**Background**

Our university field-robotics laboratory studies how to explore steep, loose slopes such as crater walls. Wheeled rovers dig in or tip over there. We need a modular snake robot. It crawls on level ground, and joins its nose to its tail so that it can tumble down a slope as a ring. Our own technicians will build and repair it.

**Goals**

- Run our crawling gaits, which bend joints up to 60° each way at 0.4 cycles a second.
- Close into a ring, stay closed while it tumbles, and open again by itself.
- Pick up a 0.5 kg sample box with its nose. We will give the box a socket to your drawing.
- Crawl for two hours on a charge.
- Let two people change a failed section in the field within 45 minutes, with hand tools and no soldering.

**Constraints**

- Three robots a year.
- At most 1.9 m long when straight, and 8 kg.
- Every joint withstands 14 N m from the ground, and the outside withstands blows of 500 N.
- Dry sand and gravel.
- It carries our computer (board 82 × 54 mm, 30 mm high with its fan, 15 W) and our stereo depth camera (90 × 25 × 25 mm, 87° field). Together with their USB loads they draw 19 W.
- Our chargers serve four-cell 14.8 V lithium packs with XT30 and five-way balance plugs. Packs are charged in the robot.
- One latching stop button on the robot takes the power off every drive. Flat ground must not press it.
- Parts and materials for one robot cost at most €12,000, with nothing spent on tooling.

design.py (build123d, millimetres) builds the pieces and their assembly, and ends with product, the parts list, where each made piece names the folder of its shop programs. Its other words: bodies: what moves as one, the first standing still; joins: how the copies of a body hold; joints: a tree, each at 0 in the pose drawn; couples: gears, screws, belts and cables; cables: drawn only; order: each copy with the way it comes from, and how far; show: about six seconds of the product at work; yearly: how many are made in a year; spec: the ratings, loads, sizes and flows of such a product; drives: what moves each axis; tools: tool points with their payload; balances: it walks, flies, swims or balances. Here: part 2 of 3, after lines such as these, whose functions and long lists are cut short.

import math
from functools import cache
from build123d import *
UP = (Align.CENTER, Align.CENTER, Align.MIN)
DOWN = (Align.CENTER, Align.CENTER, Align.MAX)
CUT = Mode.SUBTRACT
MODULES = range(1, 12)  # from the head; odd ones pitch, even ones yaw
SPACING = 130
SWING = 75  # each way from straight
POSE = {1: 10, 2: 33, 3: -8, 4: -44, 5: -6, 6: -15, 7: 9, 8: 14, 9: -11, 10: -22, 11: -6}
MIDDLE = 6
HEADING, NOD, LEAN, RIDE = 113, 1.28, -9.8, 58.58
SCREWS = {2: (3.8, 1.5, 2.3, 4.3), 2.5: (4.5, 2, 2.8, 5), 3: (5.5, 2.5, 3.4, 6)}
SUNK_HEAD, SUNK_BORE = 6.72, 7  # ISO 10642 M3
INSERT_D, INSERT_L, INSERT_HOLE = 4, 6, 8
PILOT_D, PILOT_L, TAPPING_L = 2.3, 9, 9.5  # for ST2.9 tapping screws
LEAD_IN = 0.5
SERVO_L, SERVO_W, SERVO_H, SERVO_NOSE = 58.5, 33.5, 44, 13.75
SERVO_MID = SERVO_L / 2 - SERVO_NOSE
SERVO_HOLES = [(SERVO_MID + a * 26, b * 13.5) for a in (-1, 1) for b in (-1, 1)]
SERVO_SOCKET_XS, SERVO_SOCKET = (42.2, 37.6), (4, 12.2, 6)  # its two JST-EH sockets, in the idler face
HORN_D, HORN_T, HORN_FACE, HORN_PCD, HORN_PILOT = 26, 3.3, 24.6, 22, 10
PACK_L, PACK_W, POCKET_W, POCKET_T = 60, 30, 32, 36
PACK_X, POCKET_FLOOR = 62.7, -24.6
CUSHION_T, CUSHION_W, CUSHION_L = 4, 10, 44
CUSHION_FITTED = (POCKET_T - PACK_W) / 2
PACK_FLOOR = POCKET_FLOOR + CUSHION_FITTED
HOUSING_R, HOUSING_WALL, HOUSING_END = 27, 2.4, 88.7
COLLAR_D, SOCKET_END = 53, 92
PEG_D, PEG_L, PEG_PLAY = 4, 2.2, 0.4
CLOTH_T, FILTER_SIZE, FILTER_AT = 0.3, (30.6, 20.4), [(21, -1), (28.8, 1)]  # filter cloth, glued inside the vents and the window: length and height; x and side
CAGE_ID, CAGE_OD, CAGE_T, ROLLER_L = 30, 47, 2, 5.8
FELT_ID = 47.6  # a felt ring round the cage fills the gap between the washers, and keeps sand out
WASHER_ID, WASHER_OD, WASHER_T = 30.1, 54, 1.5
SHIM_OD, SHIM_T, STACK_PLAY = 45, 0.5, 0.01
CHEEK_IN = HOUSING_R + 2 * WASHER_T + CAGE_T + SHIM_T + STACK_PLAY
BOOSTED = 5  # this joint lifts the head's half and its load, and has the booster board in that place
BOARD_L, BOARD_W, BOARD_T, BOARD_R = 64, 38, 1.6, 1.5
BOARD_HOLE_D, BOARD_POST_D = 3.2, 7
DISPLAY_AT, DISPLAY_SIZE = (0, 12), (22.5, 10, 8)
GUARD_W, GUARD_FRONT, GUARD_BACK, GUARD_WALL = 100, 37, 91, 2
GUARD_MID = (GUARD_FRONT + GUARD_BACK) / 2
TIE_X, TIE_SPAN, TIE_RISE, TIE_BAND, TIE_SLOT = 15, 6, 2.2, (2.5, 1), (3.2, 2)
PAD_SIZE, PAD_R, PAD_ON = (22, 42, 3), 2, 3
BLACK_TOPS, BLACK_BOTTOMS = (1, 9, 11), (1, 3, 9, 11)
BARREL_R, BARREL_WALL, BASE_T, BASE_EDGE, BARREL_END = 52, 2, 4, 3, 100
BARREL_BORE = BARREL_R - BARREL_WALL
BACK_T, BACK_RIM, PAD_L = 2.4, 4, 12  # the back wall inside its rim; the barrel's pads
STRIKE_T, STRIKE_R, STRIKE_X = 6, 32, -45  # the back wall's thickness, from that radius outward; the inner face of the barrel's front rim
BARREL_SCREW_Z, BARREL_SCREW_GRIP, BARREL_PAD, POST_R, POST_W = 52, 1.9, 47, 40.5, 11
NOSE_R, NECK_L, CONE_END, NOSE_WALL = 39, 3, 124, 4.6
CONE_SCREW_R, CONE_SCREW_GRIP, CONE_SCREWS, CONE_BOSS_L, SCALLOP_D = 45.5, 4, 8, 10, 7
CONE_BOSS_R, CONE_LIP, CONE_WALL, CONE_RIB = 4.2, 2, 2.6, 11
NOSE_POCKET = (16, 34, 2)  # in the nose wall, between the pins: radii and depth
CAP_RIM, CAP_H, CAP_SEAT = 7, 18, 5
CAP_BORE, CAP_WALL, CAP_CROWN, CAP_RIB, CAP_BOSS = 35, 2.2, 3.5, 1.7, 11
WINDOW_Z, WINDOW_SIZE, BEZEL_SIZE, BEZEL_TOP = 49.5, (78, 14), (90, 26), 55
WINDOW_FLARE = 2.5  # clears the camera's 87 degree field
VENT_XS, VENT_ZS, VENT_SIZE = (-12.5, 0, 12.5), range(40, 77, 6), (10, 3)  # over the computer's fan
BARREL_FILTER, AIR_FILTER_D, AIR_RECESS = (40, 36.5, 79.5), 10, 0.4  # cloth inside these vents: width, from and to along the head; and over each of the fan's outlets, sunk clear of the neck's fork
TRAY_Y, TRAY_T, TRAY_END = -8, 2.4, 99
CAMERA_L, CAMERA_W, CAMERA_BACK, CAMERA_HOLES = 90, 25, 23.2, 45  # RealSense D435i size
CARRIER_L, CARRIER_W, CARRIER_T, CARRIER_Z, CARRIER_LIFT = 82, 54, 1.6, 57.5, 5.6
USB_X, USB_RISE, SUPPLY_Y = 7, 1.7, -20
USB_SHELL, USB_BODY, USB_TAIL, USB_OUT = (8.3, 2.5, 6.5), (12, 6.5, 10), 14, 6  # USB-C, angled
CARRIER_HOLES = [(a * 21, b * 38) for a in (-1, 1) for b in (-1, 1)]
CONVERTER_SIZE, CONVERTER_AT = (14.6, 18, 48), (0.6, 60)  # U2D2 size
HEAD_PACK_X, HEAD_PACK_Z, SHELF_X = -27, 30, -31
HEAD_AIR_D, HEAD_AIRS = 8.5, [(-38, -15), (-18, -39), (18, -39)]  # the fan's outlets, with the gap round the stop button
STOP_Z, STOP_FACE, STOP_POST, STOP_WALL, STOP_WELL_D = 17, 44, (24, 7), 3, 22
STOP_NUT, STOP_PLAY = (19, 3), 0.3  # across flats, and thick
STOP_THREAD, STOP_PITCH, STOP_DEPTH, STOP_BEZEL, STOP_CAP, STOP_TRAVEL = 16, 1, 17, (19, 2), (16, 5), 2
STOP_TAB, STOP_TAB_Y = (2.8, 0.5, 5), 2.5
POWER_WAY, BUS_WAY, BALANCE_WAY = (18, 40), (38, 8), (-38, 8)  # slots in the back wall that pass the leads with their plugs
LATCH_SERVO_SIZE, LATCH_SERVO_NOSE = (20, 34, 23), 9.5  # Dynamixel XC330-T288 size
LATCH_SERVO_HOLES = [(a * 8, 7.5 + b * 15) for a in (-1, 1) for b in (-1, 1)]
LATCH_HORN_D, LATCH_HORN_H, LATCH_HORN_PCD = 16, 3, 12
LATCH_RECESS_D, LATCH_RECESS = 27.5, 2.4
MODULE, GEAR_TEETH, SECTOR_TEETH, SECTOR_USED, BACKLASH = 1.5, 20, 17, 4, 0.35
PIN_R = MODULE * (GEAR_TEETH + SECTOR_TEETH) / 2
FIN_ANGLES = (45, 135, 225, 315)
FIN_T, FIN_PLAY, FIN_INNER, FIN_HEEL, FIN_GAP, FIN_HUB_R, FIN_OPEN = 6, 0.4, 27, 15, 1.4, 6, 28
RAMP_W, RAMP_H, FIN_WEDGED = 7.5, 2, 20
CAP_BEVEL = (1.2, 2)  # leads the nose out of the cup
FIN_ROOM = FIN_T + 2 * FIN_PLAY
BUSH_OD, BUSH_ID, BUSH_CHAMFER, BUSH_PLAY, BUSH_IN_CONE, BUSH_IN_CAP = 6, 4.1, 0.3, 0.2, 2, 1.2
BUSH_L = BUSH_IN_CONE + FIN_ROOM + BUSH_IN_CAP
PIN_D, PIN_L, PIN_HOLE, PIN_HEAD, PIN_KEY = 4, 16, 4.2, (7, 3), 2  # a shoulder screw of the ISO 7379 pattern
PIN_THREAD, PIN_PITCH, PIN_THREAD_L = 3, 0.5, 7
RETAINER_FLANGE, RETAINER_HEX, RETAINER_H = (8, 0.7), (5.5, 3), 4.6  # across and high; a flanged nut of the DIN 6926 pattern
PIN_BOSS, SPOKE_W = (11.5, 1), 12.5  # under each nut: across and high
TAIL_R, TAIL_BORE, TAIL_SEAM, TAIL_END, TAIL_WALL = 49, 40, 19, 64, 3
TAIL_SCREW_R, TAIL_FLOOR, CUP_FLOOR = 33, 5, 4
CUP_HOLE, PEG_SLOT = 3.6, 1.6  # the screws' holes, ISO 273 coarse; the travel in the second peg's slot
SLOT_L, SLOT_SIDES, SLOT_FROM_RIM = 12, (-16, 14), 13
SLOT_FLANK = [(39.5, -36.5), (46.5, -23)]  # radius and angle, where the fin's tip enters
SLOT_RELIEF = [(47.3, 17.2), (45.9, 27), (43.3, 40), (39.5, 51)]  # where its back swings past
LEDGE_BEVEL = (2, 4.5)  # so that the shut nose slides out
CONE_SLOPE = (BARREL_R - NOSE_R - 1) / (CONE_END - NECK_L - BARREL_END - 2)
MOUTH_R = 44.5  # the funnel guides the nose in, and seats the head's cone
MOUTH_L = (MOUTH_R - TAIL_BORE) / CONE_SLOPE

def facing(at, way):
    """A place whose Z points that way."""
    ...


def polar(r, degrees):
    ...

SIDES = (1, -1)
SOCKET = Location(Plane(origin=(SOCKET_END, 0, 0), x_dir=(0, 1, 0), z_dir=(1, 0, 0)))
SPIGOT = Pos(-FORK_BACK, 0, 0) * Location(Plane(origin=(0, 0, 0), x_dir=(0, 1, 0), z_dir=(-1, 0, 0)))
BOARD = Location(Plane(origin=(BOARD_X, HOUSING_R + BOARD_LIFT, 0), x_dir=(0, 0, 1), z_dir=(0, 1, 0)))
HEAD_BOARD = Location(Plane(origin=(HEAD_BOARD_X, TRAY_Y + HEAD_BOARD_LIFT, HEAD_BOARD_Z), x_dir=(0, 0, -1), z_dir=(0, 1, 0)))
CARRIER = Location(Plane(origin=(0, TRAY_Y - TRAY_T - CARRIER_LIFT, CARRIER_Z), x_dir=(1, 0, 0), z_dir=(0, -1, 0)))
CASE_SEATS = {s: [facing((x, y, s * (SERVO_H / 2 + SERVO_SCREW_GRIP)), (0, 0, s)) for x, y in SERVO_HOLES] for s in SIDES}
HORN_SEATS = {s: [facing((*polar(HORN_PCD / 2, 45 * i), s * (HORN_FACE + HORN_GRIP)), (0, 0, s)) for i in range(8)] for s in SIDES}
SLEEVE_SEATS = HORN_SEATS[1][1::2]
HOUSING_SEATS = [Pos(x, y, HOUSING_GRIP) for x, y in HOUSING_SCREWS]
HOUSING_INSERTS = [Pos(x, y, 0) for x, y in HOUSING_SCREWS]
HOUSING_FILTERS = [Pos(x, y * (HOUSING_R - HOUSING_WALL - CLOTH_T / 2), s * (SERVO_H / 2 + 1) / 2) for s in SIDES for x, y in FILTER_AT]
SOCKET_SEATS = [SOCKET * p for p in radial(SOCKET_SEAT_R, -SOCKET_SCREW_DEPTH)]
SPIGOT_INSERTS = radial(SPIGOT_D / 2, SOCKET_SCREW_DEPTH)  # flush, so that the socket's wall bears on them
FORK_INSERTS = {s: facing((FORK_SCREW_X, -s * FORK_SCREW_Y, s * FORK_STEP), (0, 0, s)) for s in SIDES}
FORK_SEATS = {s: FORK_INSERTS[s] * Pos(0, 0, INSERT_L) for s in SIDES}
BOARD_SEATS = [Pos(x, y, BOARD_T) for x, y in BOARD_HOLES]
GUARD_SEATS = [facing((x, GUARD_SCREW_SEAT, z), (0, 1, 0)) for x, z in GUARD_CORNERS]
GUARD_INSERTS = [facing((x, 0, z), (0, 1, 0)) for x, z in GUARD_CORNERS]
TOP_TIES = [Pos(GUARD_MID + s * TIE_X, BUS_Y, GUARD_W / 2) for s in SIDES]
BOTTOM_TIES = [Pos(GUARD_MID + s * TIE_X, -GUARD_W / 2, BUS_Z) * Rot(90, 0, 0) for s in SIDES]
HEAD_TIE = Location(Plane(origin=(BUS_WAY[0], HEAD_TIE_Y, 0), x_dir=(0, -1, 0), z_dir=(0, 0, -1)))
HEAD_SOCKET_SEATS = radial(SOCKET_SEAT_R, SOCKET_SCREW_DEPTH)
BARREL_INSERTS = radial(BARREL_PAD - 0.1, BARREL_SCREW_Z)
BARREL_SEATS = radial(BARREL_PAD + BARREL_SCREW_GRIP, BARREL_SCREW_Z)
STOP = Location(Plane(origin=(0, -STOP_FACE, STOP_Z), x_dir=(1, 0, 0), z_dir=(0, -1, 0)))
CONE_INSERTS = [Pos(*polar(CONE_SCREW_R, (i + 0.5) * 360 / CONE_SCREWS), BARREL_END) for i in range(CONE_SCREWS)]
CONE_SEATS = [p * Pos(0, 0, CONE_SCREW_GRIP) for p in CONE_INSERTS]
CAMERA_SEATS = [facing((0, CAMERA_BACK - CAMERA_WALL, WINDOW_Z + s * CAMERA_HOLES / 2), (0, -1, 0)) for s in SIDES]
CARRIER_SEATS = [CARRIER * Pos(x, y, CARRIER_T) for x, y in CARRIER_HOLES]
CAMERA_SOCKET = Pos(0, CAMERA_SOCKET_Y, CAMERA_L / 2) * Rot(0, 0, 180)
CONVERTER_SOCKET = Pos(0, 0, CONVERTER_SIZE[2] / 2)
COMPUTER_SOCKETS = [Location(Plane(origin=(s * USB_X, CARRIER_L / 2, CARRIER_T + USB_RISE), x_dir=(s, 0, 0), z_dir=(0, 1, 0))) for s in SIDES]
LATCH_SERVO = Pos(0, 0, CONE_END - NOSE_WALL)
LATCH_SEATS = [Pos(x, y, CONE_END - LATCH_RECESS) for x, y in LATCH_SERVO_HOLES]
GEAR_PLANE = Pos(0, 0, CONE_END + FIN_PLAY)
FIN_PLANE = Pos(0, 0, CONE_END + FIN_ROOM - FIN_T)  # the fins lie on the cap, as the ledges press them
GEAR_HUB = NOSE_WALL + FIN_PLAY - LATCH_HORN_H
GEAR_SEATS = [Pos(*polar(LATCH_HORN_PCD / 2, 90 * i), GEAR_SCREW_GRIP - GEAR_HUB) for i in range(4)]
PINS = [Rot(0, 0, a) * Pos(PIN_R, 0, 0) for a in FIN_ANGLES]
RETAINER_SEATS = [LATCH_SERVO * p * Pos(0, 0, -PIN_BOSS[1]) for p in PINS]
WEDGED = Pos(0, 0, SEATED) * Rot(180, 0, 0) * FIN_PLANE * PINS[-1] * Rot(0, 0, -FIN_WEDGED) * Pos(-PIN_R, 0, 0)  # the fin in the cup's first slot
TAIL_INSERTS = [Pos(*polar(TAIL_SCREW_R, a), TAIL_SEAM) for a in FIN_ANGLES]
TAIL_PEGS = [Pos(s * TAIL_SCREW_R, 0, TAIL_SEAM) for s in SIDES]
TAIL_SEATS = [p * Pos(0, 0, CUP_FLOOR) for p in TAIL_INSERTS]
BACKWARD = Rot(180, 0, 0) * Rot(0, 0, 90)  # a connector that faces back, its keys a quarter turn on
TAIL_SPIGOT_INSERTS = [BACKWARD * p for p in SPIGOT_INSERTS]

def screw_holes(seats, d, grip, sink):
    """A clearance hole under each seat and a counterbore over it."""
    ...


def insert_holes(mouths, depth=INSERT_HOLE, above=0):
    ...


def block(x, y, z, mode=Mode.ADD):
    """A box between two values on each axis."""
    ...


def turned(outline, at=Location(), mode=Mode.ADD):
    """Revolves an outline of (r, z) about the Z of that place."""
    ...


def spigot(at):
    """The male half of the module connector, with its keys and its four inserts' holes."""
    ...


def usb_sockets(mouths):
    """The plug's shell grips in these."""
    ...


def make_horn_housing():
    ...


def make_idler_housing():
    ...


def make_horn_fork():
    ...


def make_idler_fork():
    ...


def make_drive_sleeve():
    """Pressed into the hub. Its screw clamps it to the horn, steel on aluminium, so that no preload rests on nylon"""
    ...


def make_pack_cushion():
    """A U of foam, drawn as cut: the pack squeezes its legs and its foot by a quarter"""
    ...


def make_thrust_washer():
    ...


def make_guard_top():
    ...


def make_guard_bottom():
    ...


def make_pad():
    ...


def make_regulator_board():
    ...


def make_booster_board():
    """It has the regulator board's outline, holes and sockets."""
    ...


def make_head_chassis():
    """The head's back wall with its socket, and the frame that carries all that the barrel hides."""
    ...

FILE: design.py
def make_head_barrel():
    side = Plane(origin=(0, BEZEL_TOP, WINDOW_Z), x_dir=(0, 0, 1), z_dir=(0, 1, 0))
    with BuildPart() as barrel:
        with Locations((0, 0, BASE_T)):
            Cylinder(BARREL_R, BARREL_END - BASE_T, align=UP)
        with BuildSketch(side):
            SlotOverall(*BEZEL_SIZE)
        extrude(amount=-8)
        fillet(barrel.faces().sort_by(Axis.Y)[-1].edges(), 2.4)
        turned([(0, BASE_T), (BARREL_BORE + LEAD_IN, BASE_T), (BARREL_BORE, BASE_T + LEAD_IN), (BARREL_BORE, BARREL_END), (0, BARREL_END)], mode=CUT)
        with BuildSketch(side):
            SlotOverall(*WINDOW_SIZE)
        extrude(amount=-10, mode=CUT)
        with BuildSketch(side):
            SlotOverall(*[size + 2 * WINDOW_FLARE for size in WINDOW_SIZE])
        extrude(amount=-WINDOW_FLARE, taper=45, mode=CUT)
        # Bosses for the cone's screws
        with BuildSketch(Plane.XY.offset(BARREL_END)):
            with PolarLocations(CONE_SCREW_R, CONE_SCREWS, 180 / CONE_SCREWS):
                Circle(CONE_BOSS_R)
                Rectangle(BARREL_BORE + 1 - CONE_SCREW_R, 2 * CONE_BOSS_R, align=(Align.MIN, Align.CENTER))
        extrude(amount=-CONE_BOSS_L)
        # The rim is filled between the two lowest bosses, and leads the ground's blows into them
        with BuildSketch(Plane.XY.offset(BARREL_END)):
            Circle(BARREL_BORE + 0.5)
            with Locations((STRIKE_X, 0)):
                Rectangle(BARREL_R, BARREL_R, align=(Align.MAX, Align.CENTER), mode=Mode.INTERSECT)
        extrude(amount=-CONE_BOSS_L)
        # A shelf keeps the pack on its cushion
        with BuildSketch(Plane.XY.offset(HEAD_PACK_Z + PACK_L)):
            Circle(BARREL_BORE + 0.5)
            with Locations((SHELF_X, TRAY_Y + POCKET_W / 2)):
                Rectangle(BARREL_R, PACK_W - 6, align=(Align.MAX, Align.CENTER), mode=Mode.INTERSECT)
        extrude(amount=BASE_T)
        insert_holes(CONE_INSERTS)
        # Four pads bear on the chassis' posts
        high = BARREL_BORE + 0.7 - BARREL_PAD
        for a in FIN_ANGLES:
            with BuildSketch(Plane(origin=(*polar(BARREL_PAD, a), BARREL_SCREW_Z - PAD_L / 2), x_dir=(*polar(1, a), 0), z_dir=(*polar(1, a - 90), 0))):
                Polygon((0, 0), (high, 0), (high, PAD_L + 2 * high), (0, PAD_L), align=None)
            extrude(amount=POST_W / 2, both=True)
        screw_holes(BARREL_SEATS, 3, 6, 6)
        with BuildSketch(Plane.XZ.offset(BARREL_R)):
            with Locations(*[(x, z) for x in VENT_XS for z in VENT_ZS]):
                SlotOverall(*VENT_SIZE)
        extrude(amount=-7, mode=CUT)
        with Locations(STOP):
            Cylinder(STOP_WELL_D / 2, BARREL_R - STOP_FACE, align=UP, mode=CUT)
    return barrel.part


def bush_seats(mouths, depth):
    """Pockets with a lead-in, which place the fins' bushes"""
    r = (BUSH_OD + BUSH_PLAY) / 2
    for mouth in mouths:
        turned([(0, 0), (r + BUSH_CHAMFER, 0), (r, BUSH_CHAMFER), (r, depth), (0, depth)], mouth, CUT)


def make_head_cone():
    neck, floor = CONE_END - NECK_L, CONE_END - NOSE_WALL
    lip, foot = CONE_SCREW_R - CONE_BOSS_R - 0.2, BARREL_END - CONE_LIP  # the lip centres it between the barrel's bosses
    with BuildPart() as hollow:
        # A shell between the screws' ribs
        turned([(0, foot), (BARREL_R - CONE_WALL, foot), (BARREL_R - CONE_WALL, BARREL_END + 1), (NOSE_R + 1, neck - CONE_WALL / CONE_SLOPE - 1), (NOSE_R - 4, floor), (0, floor)])
        with BuildSketch(Plane.XY.offset(foot)):
            with PolarLocations(NOSE_R, CONE_SCREWS, 180 / CONE_SCREWS):
                RectangleRounded(BARREL_R - NOSE_R + CONE_RIB, CONE_RIB, 2, align=(Align.MIN, Align.CENTER))
        extrude(amount=floor - foot, mode=CUT)
    with BuildPart() as cone:
        turned([(0, CONE_END), (NOSE_R - 1, CONE_END), (NOSE_R - 1, neck), (NOSE_R + 1, neck), (BARREL_R, BARREL_END + 2), (BARREL_R, BARREL_END),
                (lip, BARREL_END), (lip, foot + LEAD_IN), (lip - LEAD_IN, foot), (NOSE_R, foot), (NOSE_R, BARREL_END + 10), (NOSE_R - 4, floor), (0, floor)])
        add(hollow.part, mode=CUT)
        # The nose wall keeps its thickness on a spoke to each pin, and under the servo
        with BuildSketch(LATCH_SERVO):
            Circle(NOSE_POCKET[1])
            Circle(NOSE_POCKET[0], mode=CUT)
            for a in FIN_ANGLES[:2]:
                Rectangle(2 * NOSE_R, SPOKE_W, rotation=a, mode=CUT)
            Rectangle(NOSE_R, NOSE_R, rotation=FIN_ANGLES[0], align=(Align.MIN, Align.MIN), mode=CUT)
        extrude(amount=NOSE_POCKET[2], mode=CUT)
        # A boss spreads each nut's load past the bush's pocket
        with Locations(*RETAINER_SEATS):
            Cylinder(PIN_BOSS[0] / 2, PIN_BOSS[1], align=UP)
        screw_holes(CONE_SEATS, 3, CONE_SCREW_GRIP, 0)
        with BuildSketch(Plane.XY.offset(BARREL_END + CONE_SCREW_GRIP)):
            with PolarLocations(BARREL_R, CONE_SCREWS, 180 / CONE_SCREWS):
                SlotCenterToCenter(2 * (BARREL_R - CONE_SCREW_R), SCALLOP_D)
        extrude(amount=CONE_END - BARREL_END, mode=CUT)
        with Locations((0, 0, CONE_END)):
            Cylinder(LATCH_HORN_D / 2 + 0.4, NOSE_WALL, align=DOWN, mode=CUT)
            Cylinder(LATCH_RECESS_D / 2, LATCH_RECESS, align=DOWN, mode=CUT)
            with Locations(*PINS):
                Cylinder(PIN_HOLE / 2, NOSE_WALL + PIN_BOSS[1], align=DOWN, mode=CUT)
        bush_seats([Pos(0, 0, CONE_END) * p * Rot(180, 0, 0) for p in PINS], BUSH_IN_CONE)
        screw_holes(LATCH_SEATS, 2, NOSE_WALL, NOSE_WALL)
    return cone.part


def make_cap():
    dome = (NOSE_R ** 2 + (CAP_H - CAP_RIM) ** 2) / (2 * (CAP_H - CAP_RIM))
    with BuildPart() as hollow:
        # A shell on two crossed ribs. The fins lie on its rim and on the pins' bosses
        turned([(0, 0), (CAP_BORE + LEAD_IN, 0), (CAP_BORE, LEAD_IN), (CAP_BORE, CAP_H - CAP_CROWN), (0, CAP_H - CAP_CROWN)])
        with Locations((0, 0, CAP_H - dome)):
            Sphere(dome - CAP_WALL, mode=Mode.INTERSECT)
        with BuildSketch():
            with PolarLocations(NOSE_R, 4, FIN_ANGLES[0]):
                SlotCenterToCenter(2 * (NOSE_R - PIN_R), CAP_BOSS)
                Rectangle(NOSE_R, CAP_RIB, align=(Align.MAX, Align.CENTER))
        extrude(amount=CAP_H, mode=CUT)
    with BuildPart() as cap:
        with BuildSketch(Plane.XZ):
            with BuildLine():
                Polyline((0, CAP_H), (0, 0), (NOSE_R - CAP_BEVEL[0], 0), (NOSE_R, CAP_BEVEL[1]), (NOSE_R, CAP_RIM))
                TangentArc((0, CAP_H), (NOSE_R, CAP_RIM), tangent=(1, 0))
            make_face()
        revolve(axis=Axis.Z)
        fillet(cap.edges().filter_by(GeomType.CIRCLE).filter_by(lambda e: abs(e.center().Z - CAP_RIM) < 0.01), 3)
        add(hollow.part, mode=CUT)
        with Locations(*[p * Pos(0, 0, CAP_SEAT) for p in PINS]):
            Cylinder(PIN_HOLE / 2, CAP_SEAT, align=DOWN, mode=CUT)
            Cylinder(PIN_HEAD[0] / 2 + 0.25, CAP_H, align=UP, mode=CUT)
        bush_seats(PINS, BUSH_IN_CAP)
        with Locations((0, 0, CAP_H - 1.5)):
            Cylinder(3, 2, align=UP, mode=CUT)
    return cap.part


def toothed(teeth, angles):
    """Involute teeth of 20 degrees about the origin, their middles at these angles, each on a wedge to the centre."""
    pitch = MODULE * teeth / 2
    base, root, tip = pitch * math.cos(math.radians(20)), pitch - 1.25 * MODULE, pitch + MODULE
    involute = lambda r: math.tan(a := math.acos(min(base / r, 1))) - a
    spread = lambda r: math.degrees((math.pi * MODULE - BACKLASH) / (4 * pitch) + involute(pitch) - involute(r))
    radii, step = (base, (pitch + base) / 2 + 0.45 * MODULE, tip), 180 / teeth
    with BuildSketch(mode=Mode.PRIVATE) as wheel:
        for a in angles:
            with BuildLine():
                for s in SIDES:
                    Polyline((0, 0), polar(root, a + s * step), polar(root, a + s * spread(base) * base / root), polar(base, a + s * spread(base)))
                    ThreePointArc(*[polar(r, a + s * spread(r)) for r in radii])
                Line(polar(tip, a - spread(tip)), polar(tip, a + spread(tip)))
            make_face()
    return wheel.sketch


def make_latch_gear():
    with BuildPart() as gear:
        extrude(toothed(GEAR_TEETH, [i * 360 / GEAR_TEETH for i in range(GEAR_TEETH)]), amount=FIN_T, dir=(0, 0, 1))
        Cylinder(LATCH_HORN_D / 2, GEAR_HUB, align=DOWN)
        screw_holes(GEAR_SEATS, 2, FIN_T, FIN_T)
    return gear.part


def ramp(at):
    """Cuts away all that lies behind the cone of a fin's ramp."""
    foot = NOSE_R - RAMP_W
    turned([(foot - RAMP_W, -RAMP_H), (foot + 3 * RAMP_W, 3 * RAMP_H), (foot + 3 * RAMP_W, -FIN_T), (0, -FIN_T), (0, -RAMP_H)], at, CUT)


def make_fin():
    """Drawn about the head's axis: a quarter of the ring with its ramp, a hub, and a toothed sector."""
    start, end, step = FIN_GAP / 2 - FIN_HEEL, 90 - FIN_HEEL - FIN_GAP / 2, 360 / SECTOR_TEETH
    sector = Pos(PIN_R, 0, 0) * toothed(SECTOR_TEETH, [180 + (i - 0.5) * step for i in range(SECTOR_USED)])
    with BuildPart() as fin:
        with BuildSketch():
            with BuildLine():
                for r in (FIN_INNER, NOSE_R):
                    CenterArc((0, 0), r, start, end - start)
                for a in (start, end):
                    Line(polar(FIN_INNER, a), polar(NOSE_R, a))
            make_face()
            add(sector)
            with Locations((PIN_R, 0)):
                Circle(FIN_HUB_R)
                Circle(BUSH_OD / 2 + 0.15, mode=CUT)
        extrude(amount=FIN_T)
        rim = fin.edges().filter_by(GeomType.CIRCLE).filter_by(lambda e: abs(e.radius - NOSE_R) < 0.01)
        chamfer(rim.sort_by(Axis.Z)[-1], LEAD_IN)
        ramp(Location())
    return fin.part


def make_fin_bush():
    """The fin turns on it, and it keeps the cap off the fins"""
    with BuildPart() as bush:
        Cylinder(BUSH_OD / 2, BUSH_L, align=UP)
        chamfer(bush.edges().filter_by(GeomType.CIRCLE).group_by(Axis.Z)[-1], BUSH_CHAMFER)
        Hole(BUSH_ID / 2)
    return bush.part


# ---------------------------------------------------------------- Tail

def make_tail_base():
    """The payload bay, on the last module's socket."""
    with BuildPart() as base:
        turned([(0, 0), (TAIL_R - 2, 0), (TAIL_R, 2), (TAIL_R, TAIL_SEAM - 0.4), (TAIL_R - 0.4, TAIL_SEAM), (TAIL_R - TAIL_WALL, TAIL_SEAM),
                (TAIL_R - TAIL_WALL, TAIL_FLOOR), (0, TAIL_FLOOR)])
        spigot(BACKWARD)
        # Bosses for the cup's screws and for the two pegs that place it
        with BuildSketch(Plane.XY.offset(TAIL_SEAM)):
            with Locations(*[Rot(0, 0, a) * Pos(TAIL_SCREW_R, 0) for a in (*FIN_ANGLES, 0, 180)]):
                Circle(4.5)
                Rectangle(TAIL_R - TAIL_SCREW_R - 1, TAIL_WALL, align=(Align.MIN, Align.CENTER))
        extrude(amount=TAIL_WALL - TAIL_SEAM)
        with Locations(*TAIL_PEGS):
            Cylinder(PEG_D / 2, PEG_L, align=UP)
        chamfer(base.edges().group_by(Axis.Z)[-1], LEAD_IN)
        insert_holes(TAIL_INSERTS)
    return base.part


def make_tail_cup():
    floor, slot = TAIL_SEAM + CUP_FLOOR, TAIL_END - SLOT_FROM_RIM
    with BuildPart() as way:
        # Each slot widens inward, where the fin swings past, and its ledge lies on the wedged fin's ramp
        with BuildSketch(Plane.XY.offset(slot)) as outline:
            Polygon((0, 0), *[polar(r, a) for r, a in SLOT_FLANK], (TAIL_R - 4, SLOT_SIDES[0]), (TAIL_R + 1, SLOT_SIDES[0]), (TAIL_R + 1, SLOT_SIDES[1]),
                    *[polar(r, a) for r, a in SLOT_RELIEF], align=None)
        extrude(amount=FIN_T)
        ramp(WEDGED)
        extrude(outline.sketch, amount=-SLOT_L)
    with BuildPart() as cup:
        turned([(0, TAIL_SEAM), (TAIL_R - 0.4, TAIL_SEAM), (TAIL_R, TAIL_SEAM + 0.4),
                (TAIL_R, TAIL_END - 0.8), (TAIL_R - 0.8, TAIL_END), (MOUTH_R, TAIL_END), (TAIL_BORE, TAIL_END - MOUTH_L), (TAIL_BORE, floor), (0, floor)])
        # The ledge that the fins bear on is bevelled, and so are the pillars between the slots
        wide, long = LEDGE_BEVEL
        turned([(0, slot - long), (TAIL_BORE, slot - long), (TAIL_BORE + wide, slot), (TAIL_BORE, slot + long), (0, slot + long)], mode=CUT)
        with PolarLocations(0, 4):
            add(way.part, mode=CUT)
        # One peg places the cup; the other only clocks it, in a slot that points to the first
        with BuildSketch(Plane.XY.offset(TAIL_SEAM)):
            with Locations((TAIL_SCREW_R, 0)):
                Circle((PEG_D + PEG_PLAY) / 2)
            with Locations((-TAIL_SCREW_R, 0)):
                SlotCenterToCenter(PEG_SLOT, PEG_D + PEG_PLAY)
        extrude(amount=CUP_FLOOR, mode=CUT)
        with Locations(*TAIL_SEATS):
            Cylinder(CUP_HOLE / 2, CUP_FLOOR, align=DOWN, mode=CUT)
    return cup.part


# ---------------------------------------------------------------- Bought parts

@cache
def cap_screw(d, length):
    head, key = SCREWS[d][:2]
    with BuildPart() as screw:
        turned([(0, -length), (0.38 * d, -length), (d / 2, 0.12 * d - length), (d / 2, 0), (head / 2, 0), (head / 2, 0.9 * d), (head / 2 - 0.1 * d, d), (0, d)])
        with BuildSketch(Plane.XY.offset(d)):
            RegularPolygon(key / 2, 6, major_radius=False)
        extrude(amount=-0.55 * d, mode=CUT)
    return screw.part


def make_sunk_screw(length):
    head, key = SUNK_HEAD / 2, 2
    with BuildPart() as screw:
        turned([(0, -length), (1.2, -length), (1.5, 0.3 - length), (1.5, 1.5 - head), (head, 0), (0, 0)])
        with BuildSketch():
            RegularPolygon(key / 2, 6, major_radius=False)
        extrude(amount=-1.3, mode=CUT)
    return screw.part


def make_tapping_screw():
    with BuildPart() as screw:
        turned([(0, -TAPPING_L), (0.3, -TAPPING_L), (1.45, 2.3 - TAPPING_L), (1.45, 0), (2.75, 0), (2.75, 1.4), (1.8, 2.4), (0, 2.4)])
        with Locations((0, 0, 2.4)):
            Box(3, 0.6, 1.2, align=DOWN, mode=CUT)
            Box(0.6, 3, 1.2, align=DOWN, mode=CUT)
    return screw.part


def make_insert():
    with BuildPart() as insert:
        Cylinder(INSERT_D / 2, INSERT_L, align=DOWN)
        Hole(1.5)
    return insert.part


def make_servo():
    recess = HORN_FACE - HORN_T - 0.3
    with BuildPart() as servo:
        with BuildSketch(Plane.XY.offset(-SERVO_H / 2)):
            with Locations((SERVO_MID, 0)):
                outline = Rectangle(SERVO_L, SERVO_W)
            chamfer(outline.vertices(), 1.5)
        extrude(amount=SERVO_H)
        for s in SIDES:
            with Locations(facing((0, 0, s * recess), (0, 0, s))):
                Cylinder(HORN_D / 2 + 0.2, 2, align=UP, mode=CUT)
                Cylinder(HORN_PILOT / 2 + 0.03, 8, align=DOWN, mode=CUT)
            with Locations(*[facing((x, y, s * SERVO_H / 2), (0, 0, s)) for x, y in SERVO_HOLES]):
                Cylinder(1.25, 5, align=DOWN, mode=CUT)
        with Locations(*[(x, 0, -SERVO_H / 2) for x in SERVO_SOCKET_XS]):
            Box(*SERVO_SOCKET, align=UP, mode=CUT)
    return servo.part


def make_servo_horn():
    """The horn on the output shaft; the idler has the same outside."""
    under, pilot = HORN_FACE - HORN_T, HORN_PILOT / 2
    with BuildPart() as horn:
        turned([(0, under - 8.3), (pilot, under - 8.3), (pilot, under), (HORN_D / 2, under), (HORN_D / 2, HORN_FACE), (pilot, HORN_FACE), (pilot, HORN_FACE + 2), (0, HORN_FACE + 2)])
        with PolarLocations(HORN_PCD / 2, 8):
            Hole(1.25)
    return horn.part


def make_needle_cage():
    """It turns between its washers, so its needles are drawn as the band that they sweep"""
    with BuildPart() as cage:
        for width, inset in (((CAGE_OD - CAGE_ID) / 2, 0.3), (ROLLER_L, 0)):
            inner, outer = ((CAGE_ID + CAGE_OD) / 4 + s * width / 2 for s in (-1, 1))
            turned([(inner, inset), (outer, inset), (outer, CAGE_T - inset), (inner, CAGE_T - inset)])
    return cage.part


def make_thrust_shim():
    """One stack's shims, drawn as one ring of their mean thickness"""
    with BuildPart() as shim:
        Cylinder(SHIM_OD / 2, SHIM_T, align=UP)
        Hole(WASHER_ID / 2)
    return shim.part


def make_felt_ring():
    with BuildPart() as felt:
        Cylinder(WASHER_OD / 2, CAGE_T, align=UP)
        Hole(FELT_ID / 2)
    return felt.part


def make_housing_filter():
    with BuildPart() as cloth:
        Box(FILTER_SIZE[0], CLOTH_T, FILTER_SIZE[1])
    return cloth.part


def make_barrel_filter():
    """Drawn as it lies, bent to the barrel's bore"""
    width, start, end = BARREL_FILTER
    with BuildPart() as cloth:
        block((-width / 2, width / 2), (-BARREL_R, 0), (start, end))
        Cylinder(BARREL_BORE, BARREL_END, align=UP, mode=Mode.INTERSECT)
        Cylinder(BARREL_BORE - CLOTH_T, BARREL_END, align=UP, mode=CUT)
    return cloth.part


def make_air_filter():
    with BuildPart() as cloth:
        Cylinder(AIR_FILTER_D / 2, CLOTH_T, align=DOWN)
    return cloth.part


def make_pack():
    with BuildPart() as pack:
        with BuildSketch():
            RectangleRounded(PACK_W, PACK_W, 3)
        extrude(amount=PACK_L)
        chamfer(pack.edges().group_by(Axis.Z)[0], 1)
    return pack.part


def make_display():
    with BuildPart() as display:
        Box(*DISPLAY_SIZE, align=UP)
    return display.part


def make_pack_plug():
    """XT30, the socket half, its keyed nose along Z."""
    with BuildPart() as plug:
        with BuildSketch():
            outline = Rectangle(10.2, 5.2)
            fillet(outline.vertices().group_by(Axis.X)[-1], 2.4)
        extrude(amount=-7)
        Box(7.6, 3.2, 5.5, align=UP)
    return plug.part


def make_regulator_plug():
    """XT30, the shrouded half."""
    with BuildPart() as plug:
        with BuildSketch():
            outline = Rectangle(10.2, 5.2)
            fillet(outline.vertices().group_by(Axis.X)[-1], 2.4)
        extrude(amount=10)
        Box(7.6, 3.2, 5.5, align=UP, mode=CUT)
    return plug.part


def make_balance_plug():
    """JST-XH, five ways; its lead enters at the origin."""
    with BuildPart() as plug:
        Box(14.8, 4.1, 7.7, align=UP)
        with Locations((-4.5, 2.05, 2), (4.5, 2.05, 2)):
            Box(1, 1.6, 5.7, align=UP)
    return plug.part


def make_servo_plug():
    """JST-EH, four ways; it grips in its socket."""
    with BuildPart() as plug:
        Box(SERVO_SOCKET[0] + 0.04, SERVO_SOCKET[1], SERVO_SOCKET[2] + 1, align=DOWN)
    return plug.part


def make_usb_plug():
    """USB-C, angled: its shell goes in along -Z, and its lead leaves along X."""
    (wide, thick, high), neck = USB_BODY, 0.3
    with BuildPart() as plug:
        with BuildSketch(Plane.XY.offset(neck)):
            RectangleRounded(wide, thick, 2)
        extrude(amount=high - neck)
        with BuildSketch(Plane.XY.offset(neck)):
            SlotOverall(*USB_SHELL[:2])
        extrude(amount=-USB_SHELL[2] - neck)
        with Locations(facing((0, 0, USB_OUT), (1, 0, 0))):
            Cylinder(thick / 2 - 0.3, USB_TAIL, align=UP)
    return plug.part


def make_cable_tie():
    """Drawn tight through two slots of a guard's wall, its tail cut off."""
    (width, band), high = TIE_BAND, GUARD_WALL + TIE_RISE
    with BuildPart() as tie:
        with BuildSketch(Plane.YZ):
            with Locations((0, (TIE_RISE - GUARD_WALL) / 2)):
                RectangleRounded(TIE_SPAN + 2 * band, high + 2 * band, band)
                Rectangle(TIE_SPAN, high, mode=CUT)
        extrude(amount=width / 2, both=True)
        block((-2.3, 2.3), (TIE_SPAN / 2, TIE_SPAN / 2 + 4.4), (0, 4))
    return tie.part


def make_camera():
    with BuildPart() as camera:
        with BuildSketch(Plane.XZ):
            SlotOverall(CAMERA_L, CAMERA_W, rotation=90)
        extrude(amount=-CAMERA_W)
        with Locations(*[facing((0, 0, s * CAMERA_HOLES / 2), (0, -1, 0)) for s in SIDES]):
            Cylinder(1.5, 4, align=DOWN, mode=CUT)
        usb_sockets([CAMERA_SOCKET])
        # Imagers, projector and colour lens
        for z, d in ((-32, 8), (-17.5, 9), (4, 11), (32.5, 9)):
            with Locations(facing((0, CAMERA_W, z), (0, 1, 0))):
                Cylinder(d / 2, 0.6, align=DOWN, mode=CUT)
    return camera.part


def make_computer():
    """Carrier, module, finned sink and fan, sold as one."""
    with BuildPart() as computer:
        with BuildSketch():
            RectangleRounded(CARRIER_W, CARRIER_L, 3)
            with Locations(*CARRIER_HOLES):
                Circle(BOARD_HOLE_D / 2, mode=CUT)
        extrude(amount=CARRIER_T)
        block((-22.5, -15), (-34.8, 34.8), (CARRIER_T, 7))
        block((-22.5, 22.5), (-34.8, 34.8), (7, 8.3))
        block((-20, 20), (-29, 29), (8.3, 23))
        with Locations((0, 0, 12)), GridLocations(4.5, 0, 8, 1):
            Box(2.8, 60, 11, align=UP, mode=CUT)
        block((-17.5, 17.5), (-17.5, 17.5), (23, 30))
        turned([(7, 23), (16.5, 23), (16.5, 30), (7, 30)], mode=CUT)
        with Locations((0, 0, 29)):
            Box(34, 2, 1, align=UP)
        # Two USB sockets on the carrier's end, and the supply socket on its side
        with Locations(*[(s * USB_X, CARRIER_L / 2 - 3.75, CARRIER_T) for s in SIDES], (CARRIER_W / 2 - 4.6, SUPPLY_Y, CARRIER_T)):
            Box(9.2, 7.5, 2 * USB_RISE, align=UP)
        usb_sockets(COMPUTER_SOCKETS)
    return computer.part

def make_bus_converter():
    with BuildPart() as converter:
        Box(*CONVERTER_SIZE)
        fillet(converter.edges().filter_by(Axis.Z), 1.5)
        usb_sockets([CONVERTER_SOCKET])
    return converter.part


def make_stop_switch():
    """Its bezel bears on z = 0; its threaded barrel and two tabs point to -Z."""
    (bezel, high), r, guide = STOP_BEZEL, STOP_THREAD / 2, STOP_CAP[0] / 2 + 0.1
    with BuildPart() as switch:
        turned([(0, -STOP_DEPTH), (r - 1, -STOP_DEPTH), (r - 1, -STOP_POST[1] - 4), (r, -STOP_POST[1] - 3), (r, 0), (bezel / 2, 0), (bezel / 2, high - LEAD_IN),
                (bezel / 2 - LEAD_IN, high), (guide, high), (guide, LEAD_IN), (r / 2, LEAD_IN), (r / 2, -STOP_POST[1]), (0, -STOP_POST[1])])
        with Locations(*[(0, s * STOP_TAB_Y, -STOP_DEPTH) for s in SIDES]):
            Box(*STOP_TAB, align=DOWN)
    return switch.part


def make_stop_nut():
    with BuildPart() as nut:
        with BuildSketch():
            RegularPolygon(STOP_NUT[0] / 2, 6, major_radius=False, rotation=30)
            Circle(STOP_THREAD / 2, mode=CUT)
        extrude(amount=-STOP_NUT[1])
    return nut.part


def make_stop_button():
    """The switch's cap and plunger, standing out."""
    (cap, top), stem, under = STOP_CAP, STOP_THREAD / 4 - 0.03, LEAD_IN + STOP_TRAVEL
    with BuildPart() as button:
        turned([(0, STOP_TRAVEL - STOP_POST[1]), (stem, STOP_TRAVEL - STOP_POST[1]), (stem, under), (cap / 2, under), (cap / 2, top - LEAD_IN), (cap / 2 - LEAD_IN, top), (0, top)])
    return button.part


def make_latch_servo():
    width, length, height = LATCH_SERVO_SIZE
    with BuildPart() as servo:
        with BuildSketch():
            with Locations((0, length / 2 - LATCH_SERVO_NOSE)):
                RectangleRounded(width, length, 1.5)
        extrude(amount=-height)
        Cylinder(3.03, 5, align=DOWN, mode=CUT)
        with Locations(*LATCH_SERVO_HOLES):
            Cylinder(1, 5, align=DOWN, mode=CUT)
    return servo.part


def make_latch_horn():
    with BuildPart() as horn:
        turned([(0, -5), (3, -5), (3, 0.2), (LATCH_HORN_D / 2, 0.2), (LATCH_HORN_D / 2, LATCH_HORN_H), (0, LATCH_HORN_H)])
        with PolarLocations(LATCH_HORN_PCD / 2, 4):
            Hole(1)
    return horn.part


def make_clevis_pin():
    """Its shoulder ends inside the cone's wall, so that the nut closes the stack however thick the prints come out."""
    r, (head, high), thread, tip = PIN_D / 2 - 0.01, PIN_HEAD, PIN_THREAD / 2, -PIN_L - PIN_THREAD_L
    with BuildPart() as pin:
        turned([(0, high), (head / 2 - 0.3, high), (head / 2, high - 0.3), (head / 2, 0), (r, 0), (r, 0.2 - PIN_L), (r - 0.2, -PIN_L), (thread, -PIN_L),
                (thread, tip + 0.3), (thread - 0.3, tip), (0, tip)])
        with BuildSketch(Plane.XY.offset(high)):
            RegularPolygon(PIN_KEY / 2, 6, major_radius=False)
        extrude(amount=-PIN_KEY, mode=CUT)
    return pin.part


def make_retainer():
    """A nylon-insert nut. Its flange bears on z = 0, and its collar points to -Z."""
    (flange, thick), (flats, high) = RETAINER_FLANGE, RETAINER_HEX
    with BuildPart() as retainer:
        Cylinder(flange / 2, thick, align=DOWN)
        with BuildSketch():
            RegularPolygon(flats / 2, 6, major_radius=False)
        extrude(amount=-high)
        Cylinder(flats / 2 - 0.15, RETAINER_H, align=DOWN)
        Hole(PIN_THREAD / 2)
    return retainer.part


# ---------------------------------------------------------------- Where everything stands

def fork_on(k):
    """Fork k in the frame of the link before it: a quarter turn on, there and back by turns."""
    return Pos(SPACING, 0, 0) * Rot(90 if k % 2 else -90, 0, 0)


LINK = {MIDDLE: Pos(0, 0, RIDE) * Rot(0, 0, HEADING) * Rot(0, NOD, 0) * Rot(LEAN, 0, 0)}
for k in range(MIDDLE + 1, MODULES[-1] + 1):
    LINK[k] = LINK[k - 1] * fork_on(k) * Rot(0, 0, POSE[k])
for k in range(MIDDLE, 0, -1):
    LINK[k - 1] = LINK[k] * (fork_on(k) * Rot(0, 0, POSE[k])).inverse()
FORK = {k: LINK[k - 1] * fork_on(k) for k in MODULES}
HEAD = LINK[0] * Location(Plane(origin=(SOCKET_END, 0, 0), x_dir=(0, 0, 1), z_dir=(-1, 0, 0)))
TAIL = LINK[MODULES[-1]] * SOCKET
GEAR = HEAD * GEAR_PLANE * Rot(0, 0, FIN_ANGLES[0])
CAP = HEAD * Pos(0, 0, CONE_END + FIN_ROOM)
FLIP = {1: Location(), -1: Rot(180, 0, 0)}
PLUG = Location(Plane(origin=(GUARD_MID, 14, GUARD_W / 2 + 7), x_dir=(-1, 0, 0), z_dir=(0, 1, 0)))
BALANCE = Location(Plane(origin=(GUARD_MID, -15, GUARD_W / 2 + 6), x_dir=(1, 0, 0), z_dir=(0, -1, 0)))
SERVO_PLUGS = [Pos(x, 0, SERVO_SOCKET[2] - SERVO_H / 2) for x in SERVO_SOCKET_XS]
CUSHION = Location(Plane(origin=(PACK_X - CUSHION_W / 2, 0, POCKET_FLOOR), x_dir=(0, 1, 0), z_dir=(1, 0, 0)))
HEAD_PLUG = Location(Plane(origin=(-1.5, 45, -15), x_dir=(0, 1, 0), z_dir=(1, 0, 0)))  # a finger's width off the back wall
HEAD_BALANCE = Location(Plane(origin=(*BALANCE_WAY, -2), x_dir=(0, 1, 0), z_dir=(0, 0, -1)))
HEAD_PACK = Pos(HEAD_PACK_X, TRAY_Y + POCKET_W / 2, HEAD_PACK_Z)
HEAD_CUSHION = HEAD_PACK * Pos(0, CUSHION_W / 2, -CUSHION_FITTED) * Rot(90, 0, 0)
CAMERA = Pos(0, CAMERA_BACK, WINDOW_Z)
CONVERTER = Pos(CONVERTER_AT[0], TRAY_Y + CONVERTER_SIZE[1] / 2, CONVERTER_AT[1])
USB_PLUGS = [CONVERTER * CONVERTER_SOCKET, *[CARRIER * p for p in COMPUTER_SOCKETS], CAMERA * CAMERA_SOCKET]
BOARDS = [LINK[k] * BOARD for k in MODULES] + [HEAD * HEAD_BOARD]
PLUGS = [LINK[k] * PLUG for k in MODULES] + [HEAD * HEAD_PLUG]

if __name__ == "__main__":
    horn_housing, idler_housing = make_horn_housing(), make_idler_housing()
    horn_fork, idler_fork = make_horn_fork(), make_idler_fork()
    guard_top, guard_bottom = make_guard_top(), make_guard_bottom()
    washer, cage, shim, servo, horn = make_thrust_washer(), make_needle_cage(), make_thrust_shim(), make_servo(), make_servo_horn()
    pack, board, display = make_pack(), make_regulator_board(), make_display()
    pack_plug, regulator_plug, balance_plug = make_pack_plug(), make_regulator_plug(), make_balance_plug()
    insert, tapping_screw, servo_plug, tie = make_insert(), make_tapping_screw(), make_servo_plug(), make_cable_tie()
    sleeve, cushion, sunk_screw, usb_plug = make_drive_sleeve(), make_pack_cushion(), make_sunk_screw(12), make_usb_plug()
    fin, bush, pin, retainer = make_fin(), make_fin_bush(), make_clevis_pin(), make_retainer()
    felt, housing_filter, air_filter = make_felt_ring(), make_housing_filter(), make_air_filter()
    assembly = Compound(children=[
        *[LINK[k] * idler_housing for k in MODULES],  # Idler housing
        *[LINK[k] * horn_housing for k in MODULES],  # Horn housing
        *[LINK[k] * p * housing_filter for k in MODULES for p in HOUSING_FILTERS],  # Housing filter
        *[LINK[k] * p * insert for k in MODULES for p in HOUSING_INSERTS],  # Housing insert
        *[LINK[k] * p * cap_screw(3, 12) for k in MODULES for p in HOUSING_SEATS],  # Housing screw
        *[LINK[k] * servo for k in MODULES],  # Servo
        *[LINK[k] * p * servo_plug for k in MODULES for p in SERVO_PLUGS],  # Servo plug
        *[FORK[k] * horn for k in MODULES],  # Servo horn
        *[FORK[k] * FLIP[-1] * horn for k in MODULES],  # Servo idler
        *[LINK[k] * p * cap_screw(2.5, 6) for k in MODULES for s in SIDES for p in CASE_SEATS[s]],  # Servo screw
        *[LINK[k] * FLIP[s] * Pos(0, 0, z) * washer for k in MODULES for s in SIDES for z in (HOUSING_R, CHEEK_IN - SHIM_T - WASHER_T)],  # Thrust washer
        *[FORK[k] * FLIP[s] * Pos(0, 0, HOUSING_R + WASHER_T + STACK_PLAY / 2) * cage for k in MODULES for s in SIDES],  # Needle cage
        *[FORK[k] * FLIP[s] * Pos(0, 0, HOUSING_R + WASHER_T + STACK_PLAY / 2) * felt for k in MODULES for s in SIDES],  # Felt ring
        *[FORK[k] * FLIP[s] * Pos(0, 0, CHEEK_IN - SHIM_T) * shim for k in MODULES for s in SIDES],  # Thrust shim
        *[FORK[k] * horn_fork for k in MODULES],  # Horn fork
        *[FORK[k] * idler_fork for k in MODULES],  # Idler fork
        *[FORK[k] * p * sleeve for k in MODULES for p in SLEEVE_SEATS],  # Drive sleeve
        *[FORK[k] * p * cap_screw(2.5, 12) for k in MODULES for s in SIDES for p in HORN_SEATS[s][1::2]],  # Horn screw
        *[FORK[k] * FORK_INSERTS[s] * insert for k in MODULES for s in SIDES],  # Fork insert
        *[FORK[k] * FORK_SEATS[s] * cap_screw(3, 12) for k in MODULES for s in SIDES],  # Fork screw
        *[FORK[k] * SPIGOT * p * insert for k in MODULES for p in SPIGOT_INSERTS],  # Spigot insert
        *[TAIL * p * insert for p in TAIL_SPIGOT_INSERTS],  # Spigot insert
        *[LINK[k] * p * sunk_screw for k in MODULES for p in SOCKET_SEATS],  # Socket screw
        *[HEAD * p * sunk_screw for p in HEAD_SOCKET_SEATS],  # Socket screw
        *[LINK[k] * Pos(PACK_X, 0, PACK_FLOOR) * pack for k in MODULES],  # Pack
        HEAD * HEAD_PACK * pack,  # Pack-12
        *[LINK[k] * CUSHION * cushion for k in MODULES],  # Pack cushion
        HEAD * HEAD_CUSHION * cushion,  # Pack cushion-12
        *[p * board for k, p in enumerate(BOARDS, 1) if k != BOOSTED],  # Regulator board
        BOARDS[BOOSTED - 1] * make_booster_board(),  # Booster board-1
        *[p * Pos(*DISPLAY_AT, BOARD_T) * display for p in BOARDS[:-1]],  # Voltmeter
        *[p * seat * tapping_screw for p in BOARDS for seat in BOARD_SEATS],  # Board screw
        *[p * pack_plug for p in PLUGS],  # Pack plug
        *[p * regulator_plug for p in PLUGS],  # Regulator plug
        *[LINK[k] * BALANCE * balance_plug for k in MODULES],  # Balance plug
        HEAD * HEAD_BALANCE * balance_plug,  # Balance plug-12
        *[LINK[k] * guard_top for k in MODULES if k not in BLACK_TOPS],  # Guard top
        *[LINK[k] * guard_top for k in BLACK_TOPS],  # Black guard top
        *[LINK[k] * guard_bottom for k in MODULES if k not in BLACK_BOTTOMS],  # Guard bottom
        *[LINK[k] * guard_bottom for k in BLACK_BOTTOMS],  # Black guard bottom
        *[LINK[k] * p * insert for k in MODULES for p in GUARD_INSERTS],  # Guard insert
        *[LINK[k] * p * cap_screw(3, 50) for k in MODULES for p in GUARD_SEATS],  # Guard screw
        *[LINK[k] * p * tie for k in MODULES for p in (TOP_TIES if k % 2 else BOTTOM_TIES)],  # Cable tie
        HEAD * HEAD_TIE * tie,  # Cable tie-23
        LINK[PAD_ON] * Pos(GUARD_MID, -PAD_SIZE[1] / 2 - 1, -GUARD_W / 2) * FLIP[-1] * make_pad(),  # Pad-1
        HEAD * make_head_chassis(),  # Head chassis-1
        HEAD * make_head_barrel(),  # Head barrel-1
        HEAD * make_barrel_filter(),  # Barrel filter-1
        *[HEAD * Pos(x, y, AIR_RECESS) * air_filter for x, y in HEAD_AIRS],  # Air filter
        *[HEAD * p * insert for p in BARREL_INSERTS],  # Barrel insert
        *[HEAD * p * cap_screw(3, 8) for p in BARREL_SEATS],  # Barrel screw
        HEAD * CAMERA * make_camera(),  # Camera-1
        *[HEAD * p * cap_screw(3, 6) for p in CAMERA_SEATS],  # Camera screw
        HEAD * CARRIER * make_computer(),  # Computer-1
        *[HEAD * p * tapping_screw for p in CARRIER_SEATS],  # Computer screw
        HEAD * CONVERTER * make_bus_converter(),  # Bus converter-1
        *[HEAD * p * usb_plug for p in USB_PLUGS],  # USB plug
        HEAD * STOP * make_stop_switch(),  # Stop switch-1
        HEAD * STOP * make_stop_button(),  # Stop button-1
        HEAD * STOP * Pos(0, 0, -STOP_WALL) * make_stop_nut(),  # Stop nut-1
        HEAD * make_head_cone(),  # Head cone-1
        *[HEAD * p * insert for p in CONE_INSERTS],  # Cone insert
        *[HEAD * p * cap_screw(3, 10) for p in CONE_SEATS],  # Cone screw
        HEAD * LATCH_SERVO * make_latch_servo(),  # Latch servo-1
        HEAD * LATCH_SERVO * Rot(0, 0, FIN_ANGLES[0]) * make_latch_horn(),  # Latch horn-1
        *[HEAD * p * cap_screw(2, 6) for p in LATCH_SEATS],  # Latch servo screw
        GEAR * make_latch_gear(),  # Latch gear-1
        *[GEAR * p * cap_screw(2, 8) for p in GEAR_SEATS],  # Gear screw
        *[HEAD * FIN_PLANE * Rot(0, 0, a) * fin for a in FIN_ANGLES],  # Fin
        *[HEAD * Pos(0, 0, CONE_END - BUSH_IN_CONE) * p * bush for p in PINS],  # Fin bush
        CAP * make_cap(),  # Cap-1
        *[CAP * Pos(0, 0, CAP_SEAT) * p * pin for p in PINS],  # Clevis pin
        *[HEAD * p * retainer for p in RETAINER_SEATS],  # Pin retainer
        TAIL * make_tail_base(),  # Tail base-1
        TAIL * make_tail_cup(),  # Tail cup-1
        *[TAIL * p * insert for p in TAIL_INSERTS],  # Tail insert
        *[TAIL * p * cap_screw(3, 10) for p in TAIL_SEATS],  # Tail screw
    ])


def point(place, at=(0, 0, 0)):
    return [round(v, 4) for v in (place * Pos(*at)).position]


def heading(place, way=(0, 0, 1)):
    return [round(v, 6) for v in (place * Pos(*way)).position - place.position]


def copies(piece, k, each=1):
    """The names of module k's copies of a piece; the head counts as module 12."""
    return [f"{piece}-{(k - 1) * each + i + 1}" for i in range(each)]


def guard_name(part, blacks, k):
    return f"Black guard {part}-{blacks.index(k) + 1}" if k in blacks else f"Guard {part}-{k - sum(b < k for b in blacks)}"


def link_name(k):
    return f"link {k}" if k else "head"


TOP = {k: guard_name("top", BLACK_TOPS, k) for k in MODULES}
BOTTOM = {k: guard_name("bottom", BLACK_BOTTOMS, k) for k in MODULES}
IN_HEAD = len(MODULES) + 1
PCB = {k: "Booster board-1" if k == BOOSTED else f"Regulator board-{k - (k > BOOSTED)}" for k in (*MODULES, IN_HEAD)}
NECK_TIE = copies("Cable tie", IN_HEAD, 2)[0]
SUPPLY = {"Pack": 1, "Pack cushion": 1, "Board screw": 2, "Pack plug": 1, "Regulator plug": 1, "Balance plug": 1, "Socket screw": 4}
ON_HOUSING = {"Idler housing": 1, "Horn housing": 1, "Housing insert": 3, "Housing screw": 3, "Servo": 1, "Servo plug": 2, "Servo screw": 8, "Guard insert": 4, "Guard screw": 4,
              "Cable tie": 2, "Voltmeter": 1, "Housing filter": 4, **SUPPLY}
ON_FORK = {"Horn fork": 1, "Idler fork": 1, "Servo horn": 1, "Servo idler": 1, "Drive sleeve": 4, "Horn screw": 8, "Fork insert": 2, "Fork screw": 2, "Spigot insert": 4,
           "Needle cage": 2, "Felt ring": 2, "Thrust shim": 2}
ON_HEAD = {"Head chassis": 1, "Head barrel": 1, "Barrel insert": 4, "Barrel screw": 4, "Camera": 1, "Camera screw": 2, "Computer": 1, "Computer screw": 4, "Bus converter": 1,
           "Head cone": 1, "Cone insert": CONE_SCREWS, "Cone screw": CONE_SCREWS, "Latch servo": 1, "Latch servo screw": 4, "Fin bush": 4, "Cap": 1, "Clevis pin": 4,
           "Pin retainer": 4, "USB plug": 4, "Stop switch": 1, "Stop nut": 1, "Barrel filter": 1, "Air filter": len(HEAD_AIRS)}
ON_TAIL = {"Tail base": 1, "Tail cup": 1, "Tail insert": 4, "Tail screw": 4}


def all_of(pieces, k=1):
    return [name for piece, each in pieces.items() for name in copies(piece, k, each)]


# Thrust washers float and cages turn at half speed; each is listed with a link
bodies = {link_name(k): [] for k in (MIDDLE, 0, *MODULES)}
for k in MODULES:
    bodies[link_name(k)] += [*all_of(ON_HOUSING, k), TOP[k], BOTTOM[k], PCB[k], *copies("Thrust washer", k, 4)[::2]]
    bodies[link_name(k - 1)] += [*all_of(ON_FORK, k), *copies("Thrust washer", k, 4)[1::2]]
bodies[link_name(PAD_ON)] += ["Pad-1"]
bodies["head"] += all_of(ON_HEAD) + all_of(SUPPLY, IN_HEAD) + [PCB[IN_HEAD], NECK_TIE]
bodies[link_name(MODULES[-1])] += all_of(ON_TAIL) + copies("Spigot insert", IN_HEAD, 4)
bodies["latch gear"] = ["Latch gear-1", "Latch horn-1", *copies("Gear screw", 1, 4)]
bodies["stop button"] = ["Stop button-1"]
bodies.update({f"fin {i}": [f"Fin-{i}"] for i in range(1, 5)})

# The joints run outward from the middle link; a positive turn always bends a module toward its display side. Their limits are in software.
LATCH_OPEN = FIN_OPEN * SECTOR_TEETH / GEAR_TEETH
joints = [{"name": f"J{k}", "type": "hinge", "on": link_name(k - (k > MIDDLE)), "moves": link_name(k - (k <= MIDDLE)), "at": point(LINK[k]),
           "axis": heading(LINK[k], (0, 0, 1 if k > MIDDLE else -1)), "range": [-SWING - POSE[k], SWING - POSE[k]]}
          for k in sorted(MODULES, key=lambda k: abs(k - MIDDLE - 0.5))]
joints += [{"name": "latch", "type": "hinge", "on": "head", "moves": "latch gear", "at": point(GEAR), "axis": heading(HEAD), "range": [0, LATCH_OPEN]}]
joints += [{"name": f"fin {i}", "type": "hinge", "on": "head", "moves": f"fin {i}", "at": point(HEAD * FIN_PLANE * p), "axis": heading(HEAD), "range": [-FIN_OPEN, 0]}
           for i, p in enumerate(PINS, 1)]
joints += [{"name": "stop", "type": "slide", "on": "head", "moves": "stop button", "at": point(HEAD * STOP), "axis": heading(HEAD * STOP, (0, 0, -1)), "range": [0, STOP_TRAVEL],
            "holds_by": ["Stop switch-1", "Stop button-1"]}]


def made(folder, material, finish):
    return {"folder": folder, "material": material, "finish": finish}


def tapped(d, pitch, places, depth):
    return [{"male": False, "d": d, "pitch": pitch, "from": point(p), "to": point(p, (0, 0, -depth))} for p in places]


RED, BLACK, NYLON = "#d8352a plastic", "#1f1f21 plastic", "#2b2b2d plastic"
SERVO = "smart servo Dynamixel XH540-W270-R with horn and idler, 12 V 4.9 A, 9.9 N m (at its highest 14.8 V: 5.9 A, 11.7 N m), spur gears 272.5:1, absolute encoder, RS-485"
SMALL_SERVO = "smart servo Dynamixel XC330-T288-T with horn, 12 V 0.9 A, 0.9 N m, spur gears 288:1, absolute encoder"
CLOTH = "polyester filter cloth, 0.1 mm mesh, cut with scissors"
STOP_SWITCH = "latching push-button switch 16 mm, red flat cap, one break contact, 24 V 1 A"
XT30 = "XT30 plug pair, 15 A"
HORN_THREADS = tapped(2.5, 0.45, [Pos(*polar(HORN_PCD / 2, 45 * i), HORN_FACE) for i in range(8)], HORN_T)

pieces = {
    "Idler housing": made("idler_housing", "PA12", NYLON),
    "Horn housing": made("horn_housing", "PA12", NYLON),
    "Horn fork": made("horn_fork", "PA12", NYLON),
    "Idler fork": made("idler_fork", "PA12", NYLON),
    "Latch gear": made("latch_gear", "PA12", "white plastic"),
    "Fin": made("fin", "PA12", "white plastic"),
    "Thrust washer": made("thrust_washer", "phenolic laminate", "#b4bab4 plastic"),
    "Drive sleeve": made("drive_sleeve", "stainless steel 303", "steel"),
    "Pack cushion": made("pack_cushion", "foam", "#6e6c6c plastic"),
    "Guard top": made("guard_top", "PLA", RED),
    "Black guard top": made("guard_top", "PLA", BLACK),
    "Guard bottom": made("guard_bottom", "PLA", RED),
    "Black guard bottom": made("guard_bottom", "PLA", BLACK),
    "Pad": made("pad", "foam", "#6e6c6c plastic"),
    "Regulator board": made("regulator_board", "FR4", "blue plastic"),
    "Booster board": made("booster_board", "FR4", "blue plastic"),
    "Head chassis": made("head_chassis", "PETG", RED),  # it bears the computer's warmth
    "Head barrel": made("head_barrel", "PA12", RED),
    "Head cone": made("head_cone", "PA12", RED),
    "Cap": made("cap", "PLA", RED),
    "Fin bush": made("fin_bush", "brass C360", "brass"),
    "Tail base": made("tail_base", "PLA", RED),
    "Tail cup": made("tail_cup", "PLA", RED),
    "Servo": {"bought": SERVO, "finish": "black plastic", "material": "aluminium 6061-T6", "grams": 153,
              "threads": tapped(2.5, 0.45, [facing((x, y, s * SERVO_H / 2), (0, 0, s)) for s in SIDES for x, y in SERVO_HOLES], 5)},
    "Servo horn": {"bought": SERVO, "finish": "aluminium", "material": "aluminium 6061-T6", "grams": 6, "threads": HORN_THREADS},
    "Servo idler": {"bought": SERVO, "finish": "aluminium", "material": "aluminium 6061-T6", "grams": 6, "threads": HORN_THREADS},
    "Needle cage": {"bought": "needle thrust cage AXK 3047", "finish": "steel", "material": "bearing steel 100Cr6", "grams": 8},
    "Felt ring": {"bought": "soft wool felt, 2 mm thick, cut to a ring with a knife", "finish": "#8c8a82 plastic", "grams": 0.2},
    "Housing filter": {"bought": CLOTH, "finish": "black plastic", "grams": 0.1},
    "Barrel filter": {"bought": CLOTH, "finish": "black plastic", "grams": 0.2},
    "Air filter": {"bought": CLOTH, "finish": "black plastic", "grams": 0.01},
    "Thrust shim": {"bought": "precision shim rings 30 x 45, stainless, picked to make 0.1 to 0.9 in steps of 0.02", "finish": "steel", "material": "stainless spring steel 301",
                    "grams": 3.5},
    "Pack": {"bought": "lithium-polymer battery pack 4S 14.8 V 850 mAh 75C with balance lead", "finish": "#3a3a40 plastic", "grams": 103},
    "Voltmeter": {"bought": "LED voltmeter module 0.28 inch, 4.5 to 30 V, 10 mA", "finish": "#ff3020 plastic", "grams": 2},
    "Pack plug": {"bought": XT30, "finish": "#e8c428 plastic", "material": "PA6", "grams": 1},
    "Regulator plug": {"bought": XT30, "finish": "#e8c428 plastic", "material": "PA6", "grams": 1},
    "Servo plug": {"bought": "JST-EH plug, 4 ways, 3 A", "finish": "white plastic", "material": "PA6", "grams": 0.3},
    "Cable tie": {"bought": "cable tie 2.5 x 100", "finish": "black plastic", "material": "PA6", "grams": 0.1, "flexible": True},
    "Balance plug": {"bought": "JST-XH plug, 5 ways", "finish": "white plastic", "material": "PA6", "grams": 0.5},
    "Camera": {"bought": "stereo depth camera RealSense D435i with inertial unit, USB 5 V 0.7 A", "finish": "#26262b plastic", "material": "aluminium 6061-T6", "grams": 72,
               "threads": tapped(3, 0.5, [facing((0, 0, s * CAMERA_HOLES / 2), (0, -1, 0)) for s in SIDES], 4)},
    "Computer": {"bought": "computer Jetson Orin NX 8 GB on a compact carrier with radio, heat sink and fan, 9 to 20 V 15 W", "finish": "black plastic", "grams": 125},
    "Bus converter": {"bought": "USB to RS-485 and TTL converter U2D2, 5 V", "finish": "dark grey plastic", "grams": 9},
    "Latch servo": {"bought": SMALL_SERVO, "finish": "black plastic", "grams": 22, "threads": tapped(2, 0.4, [Pos(x, y, 0) for x, y in LATCH_SERVO_HOLES], 5)},
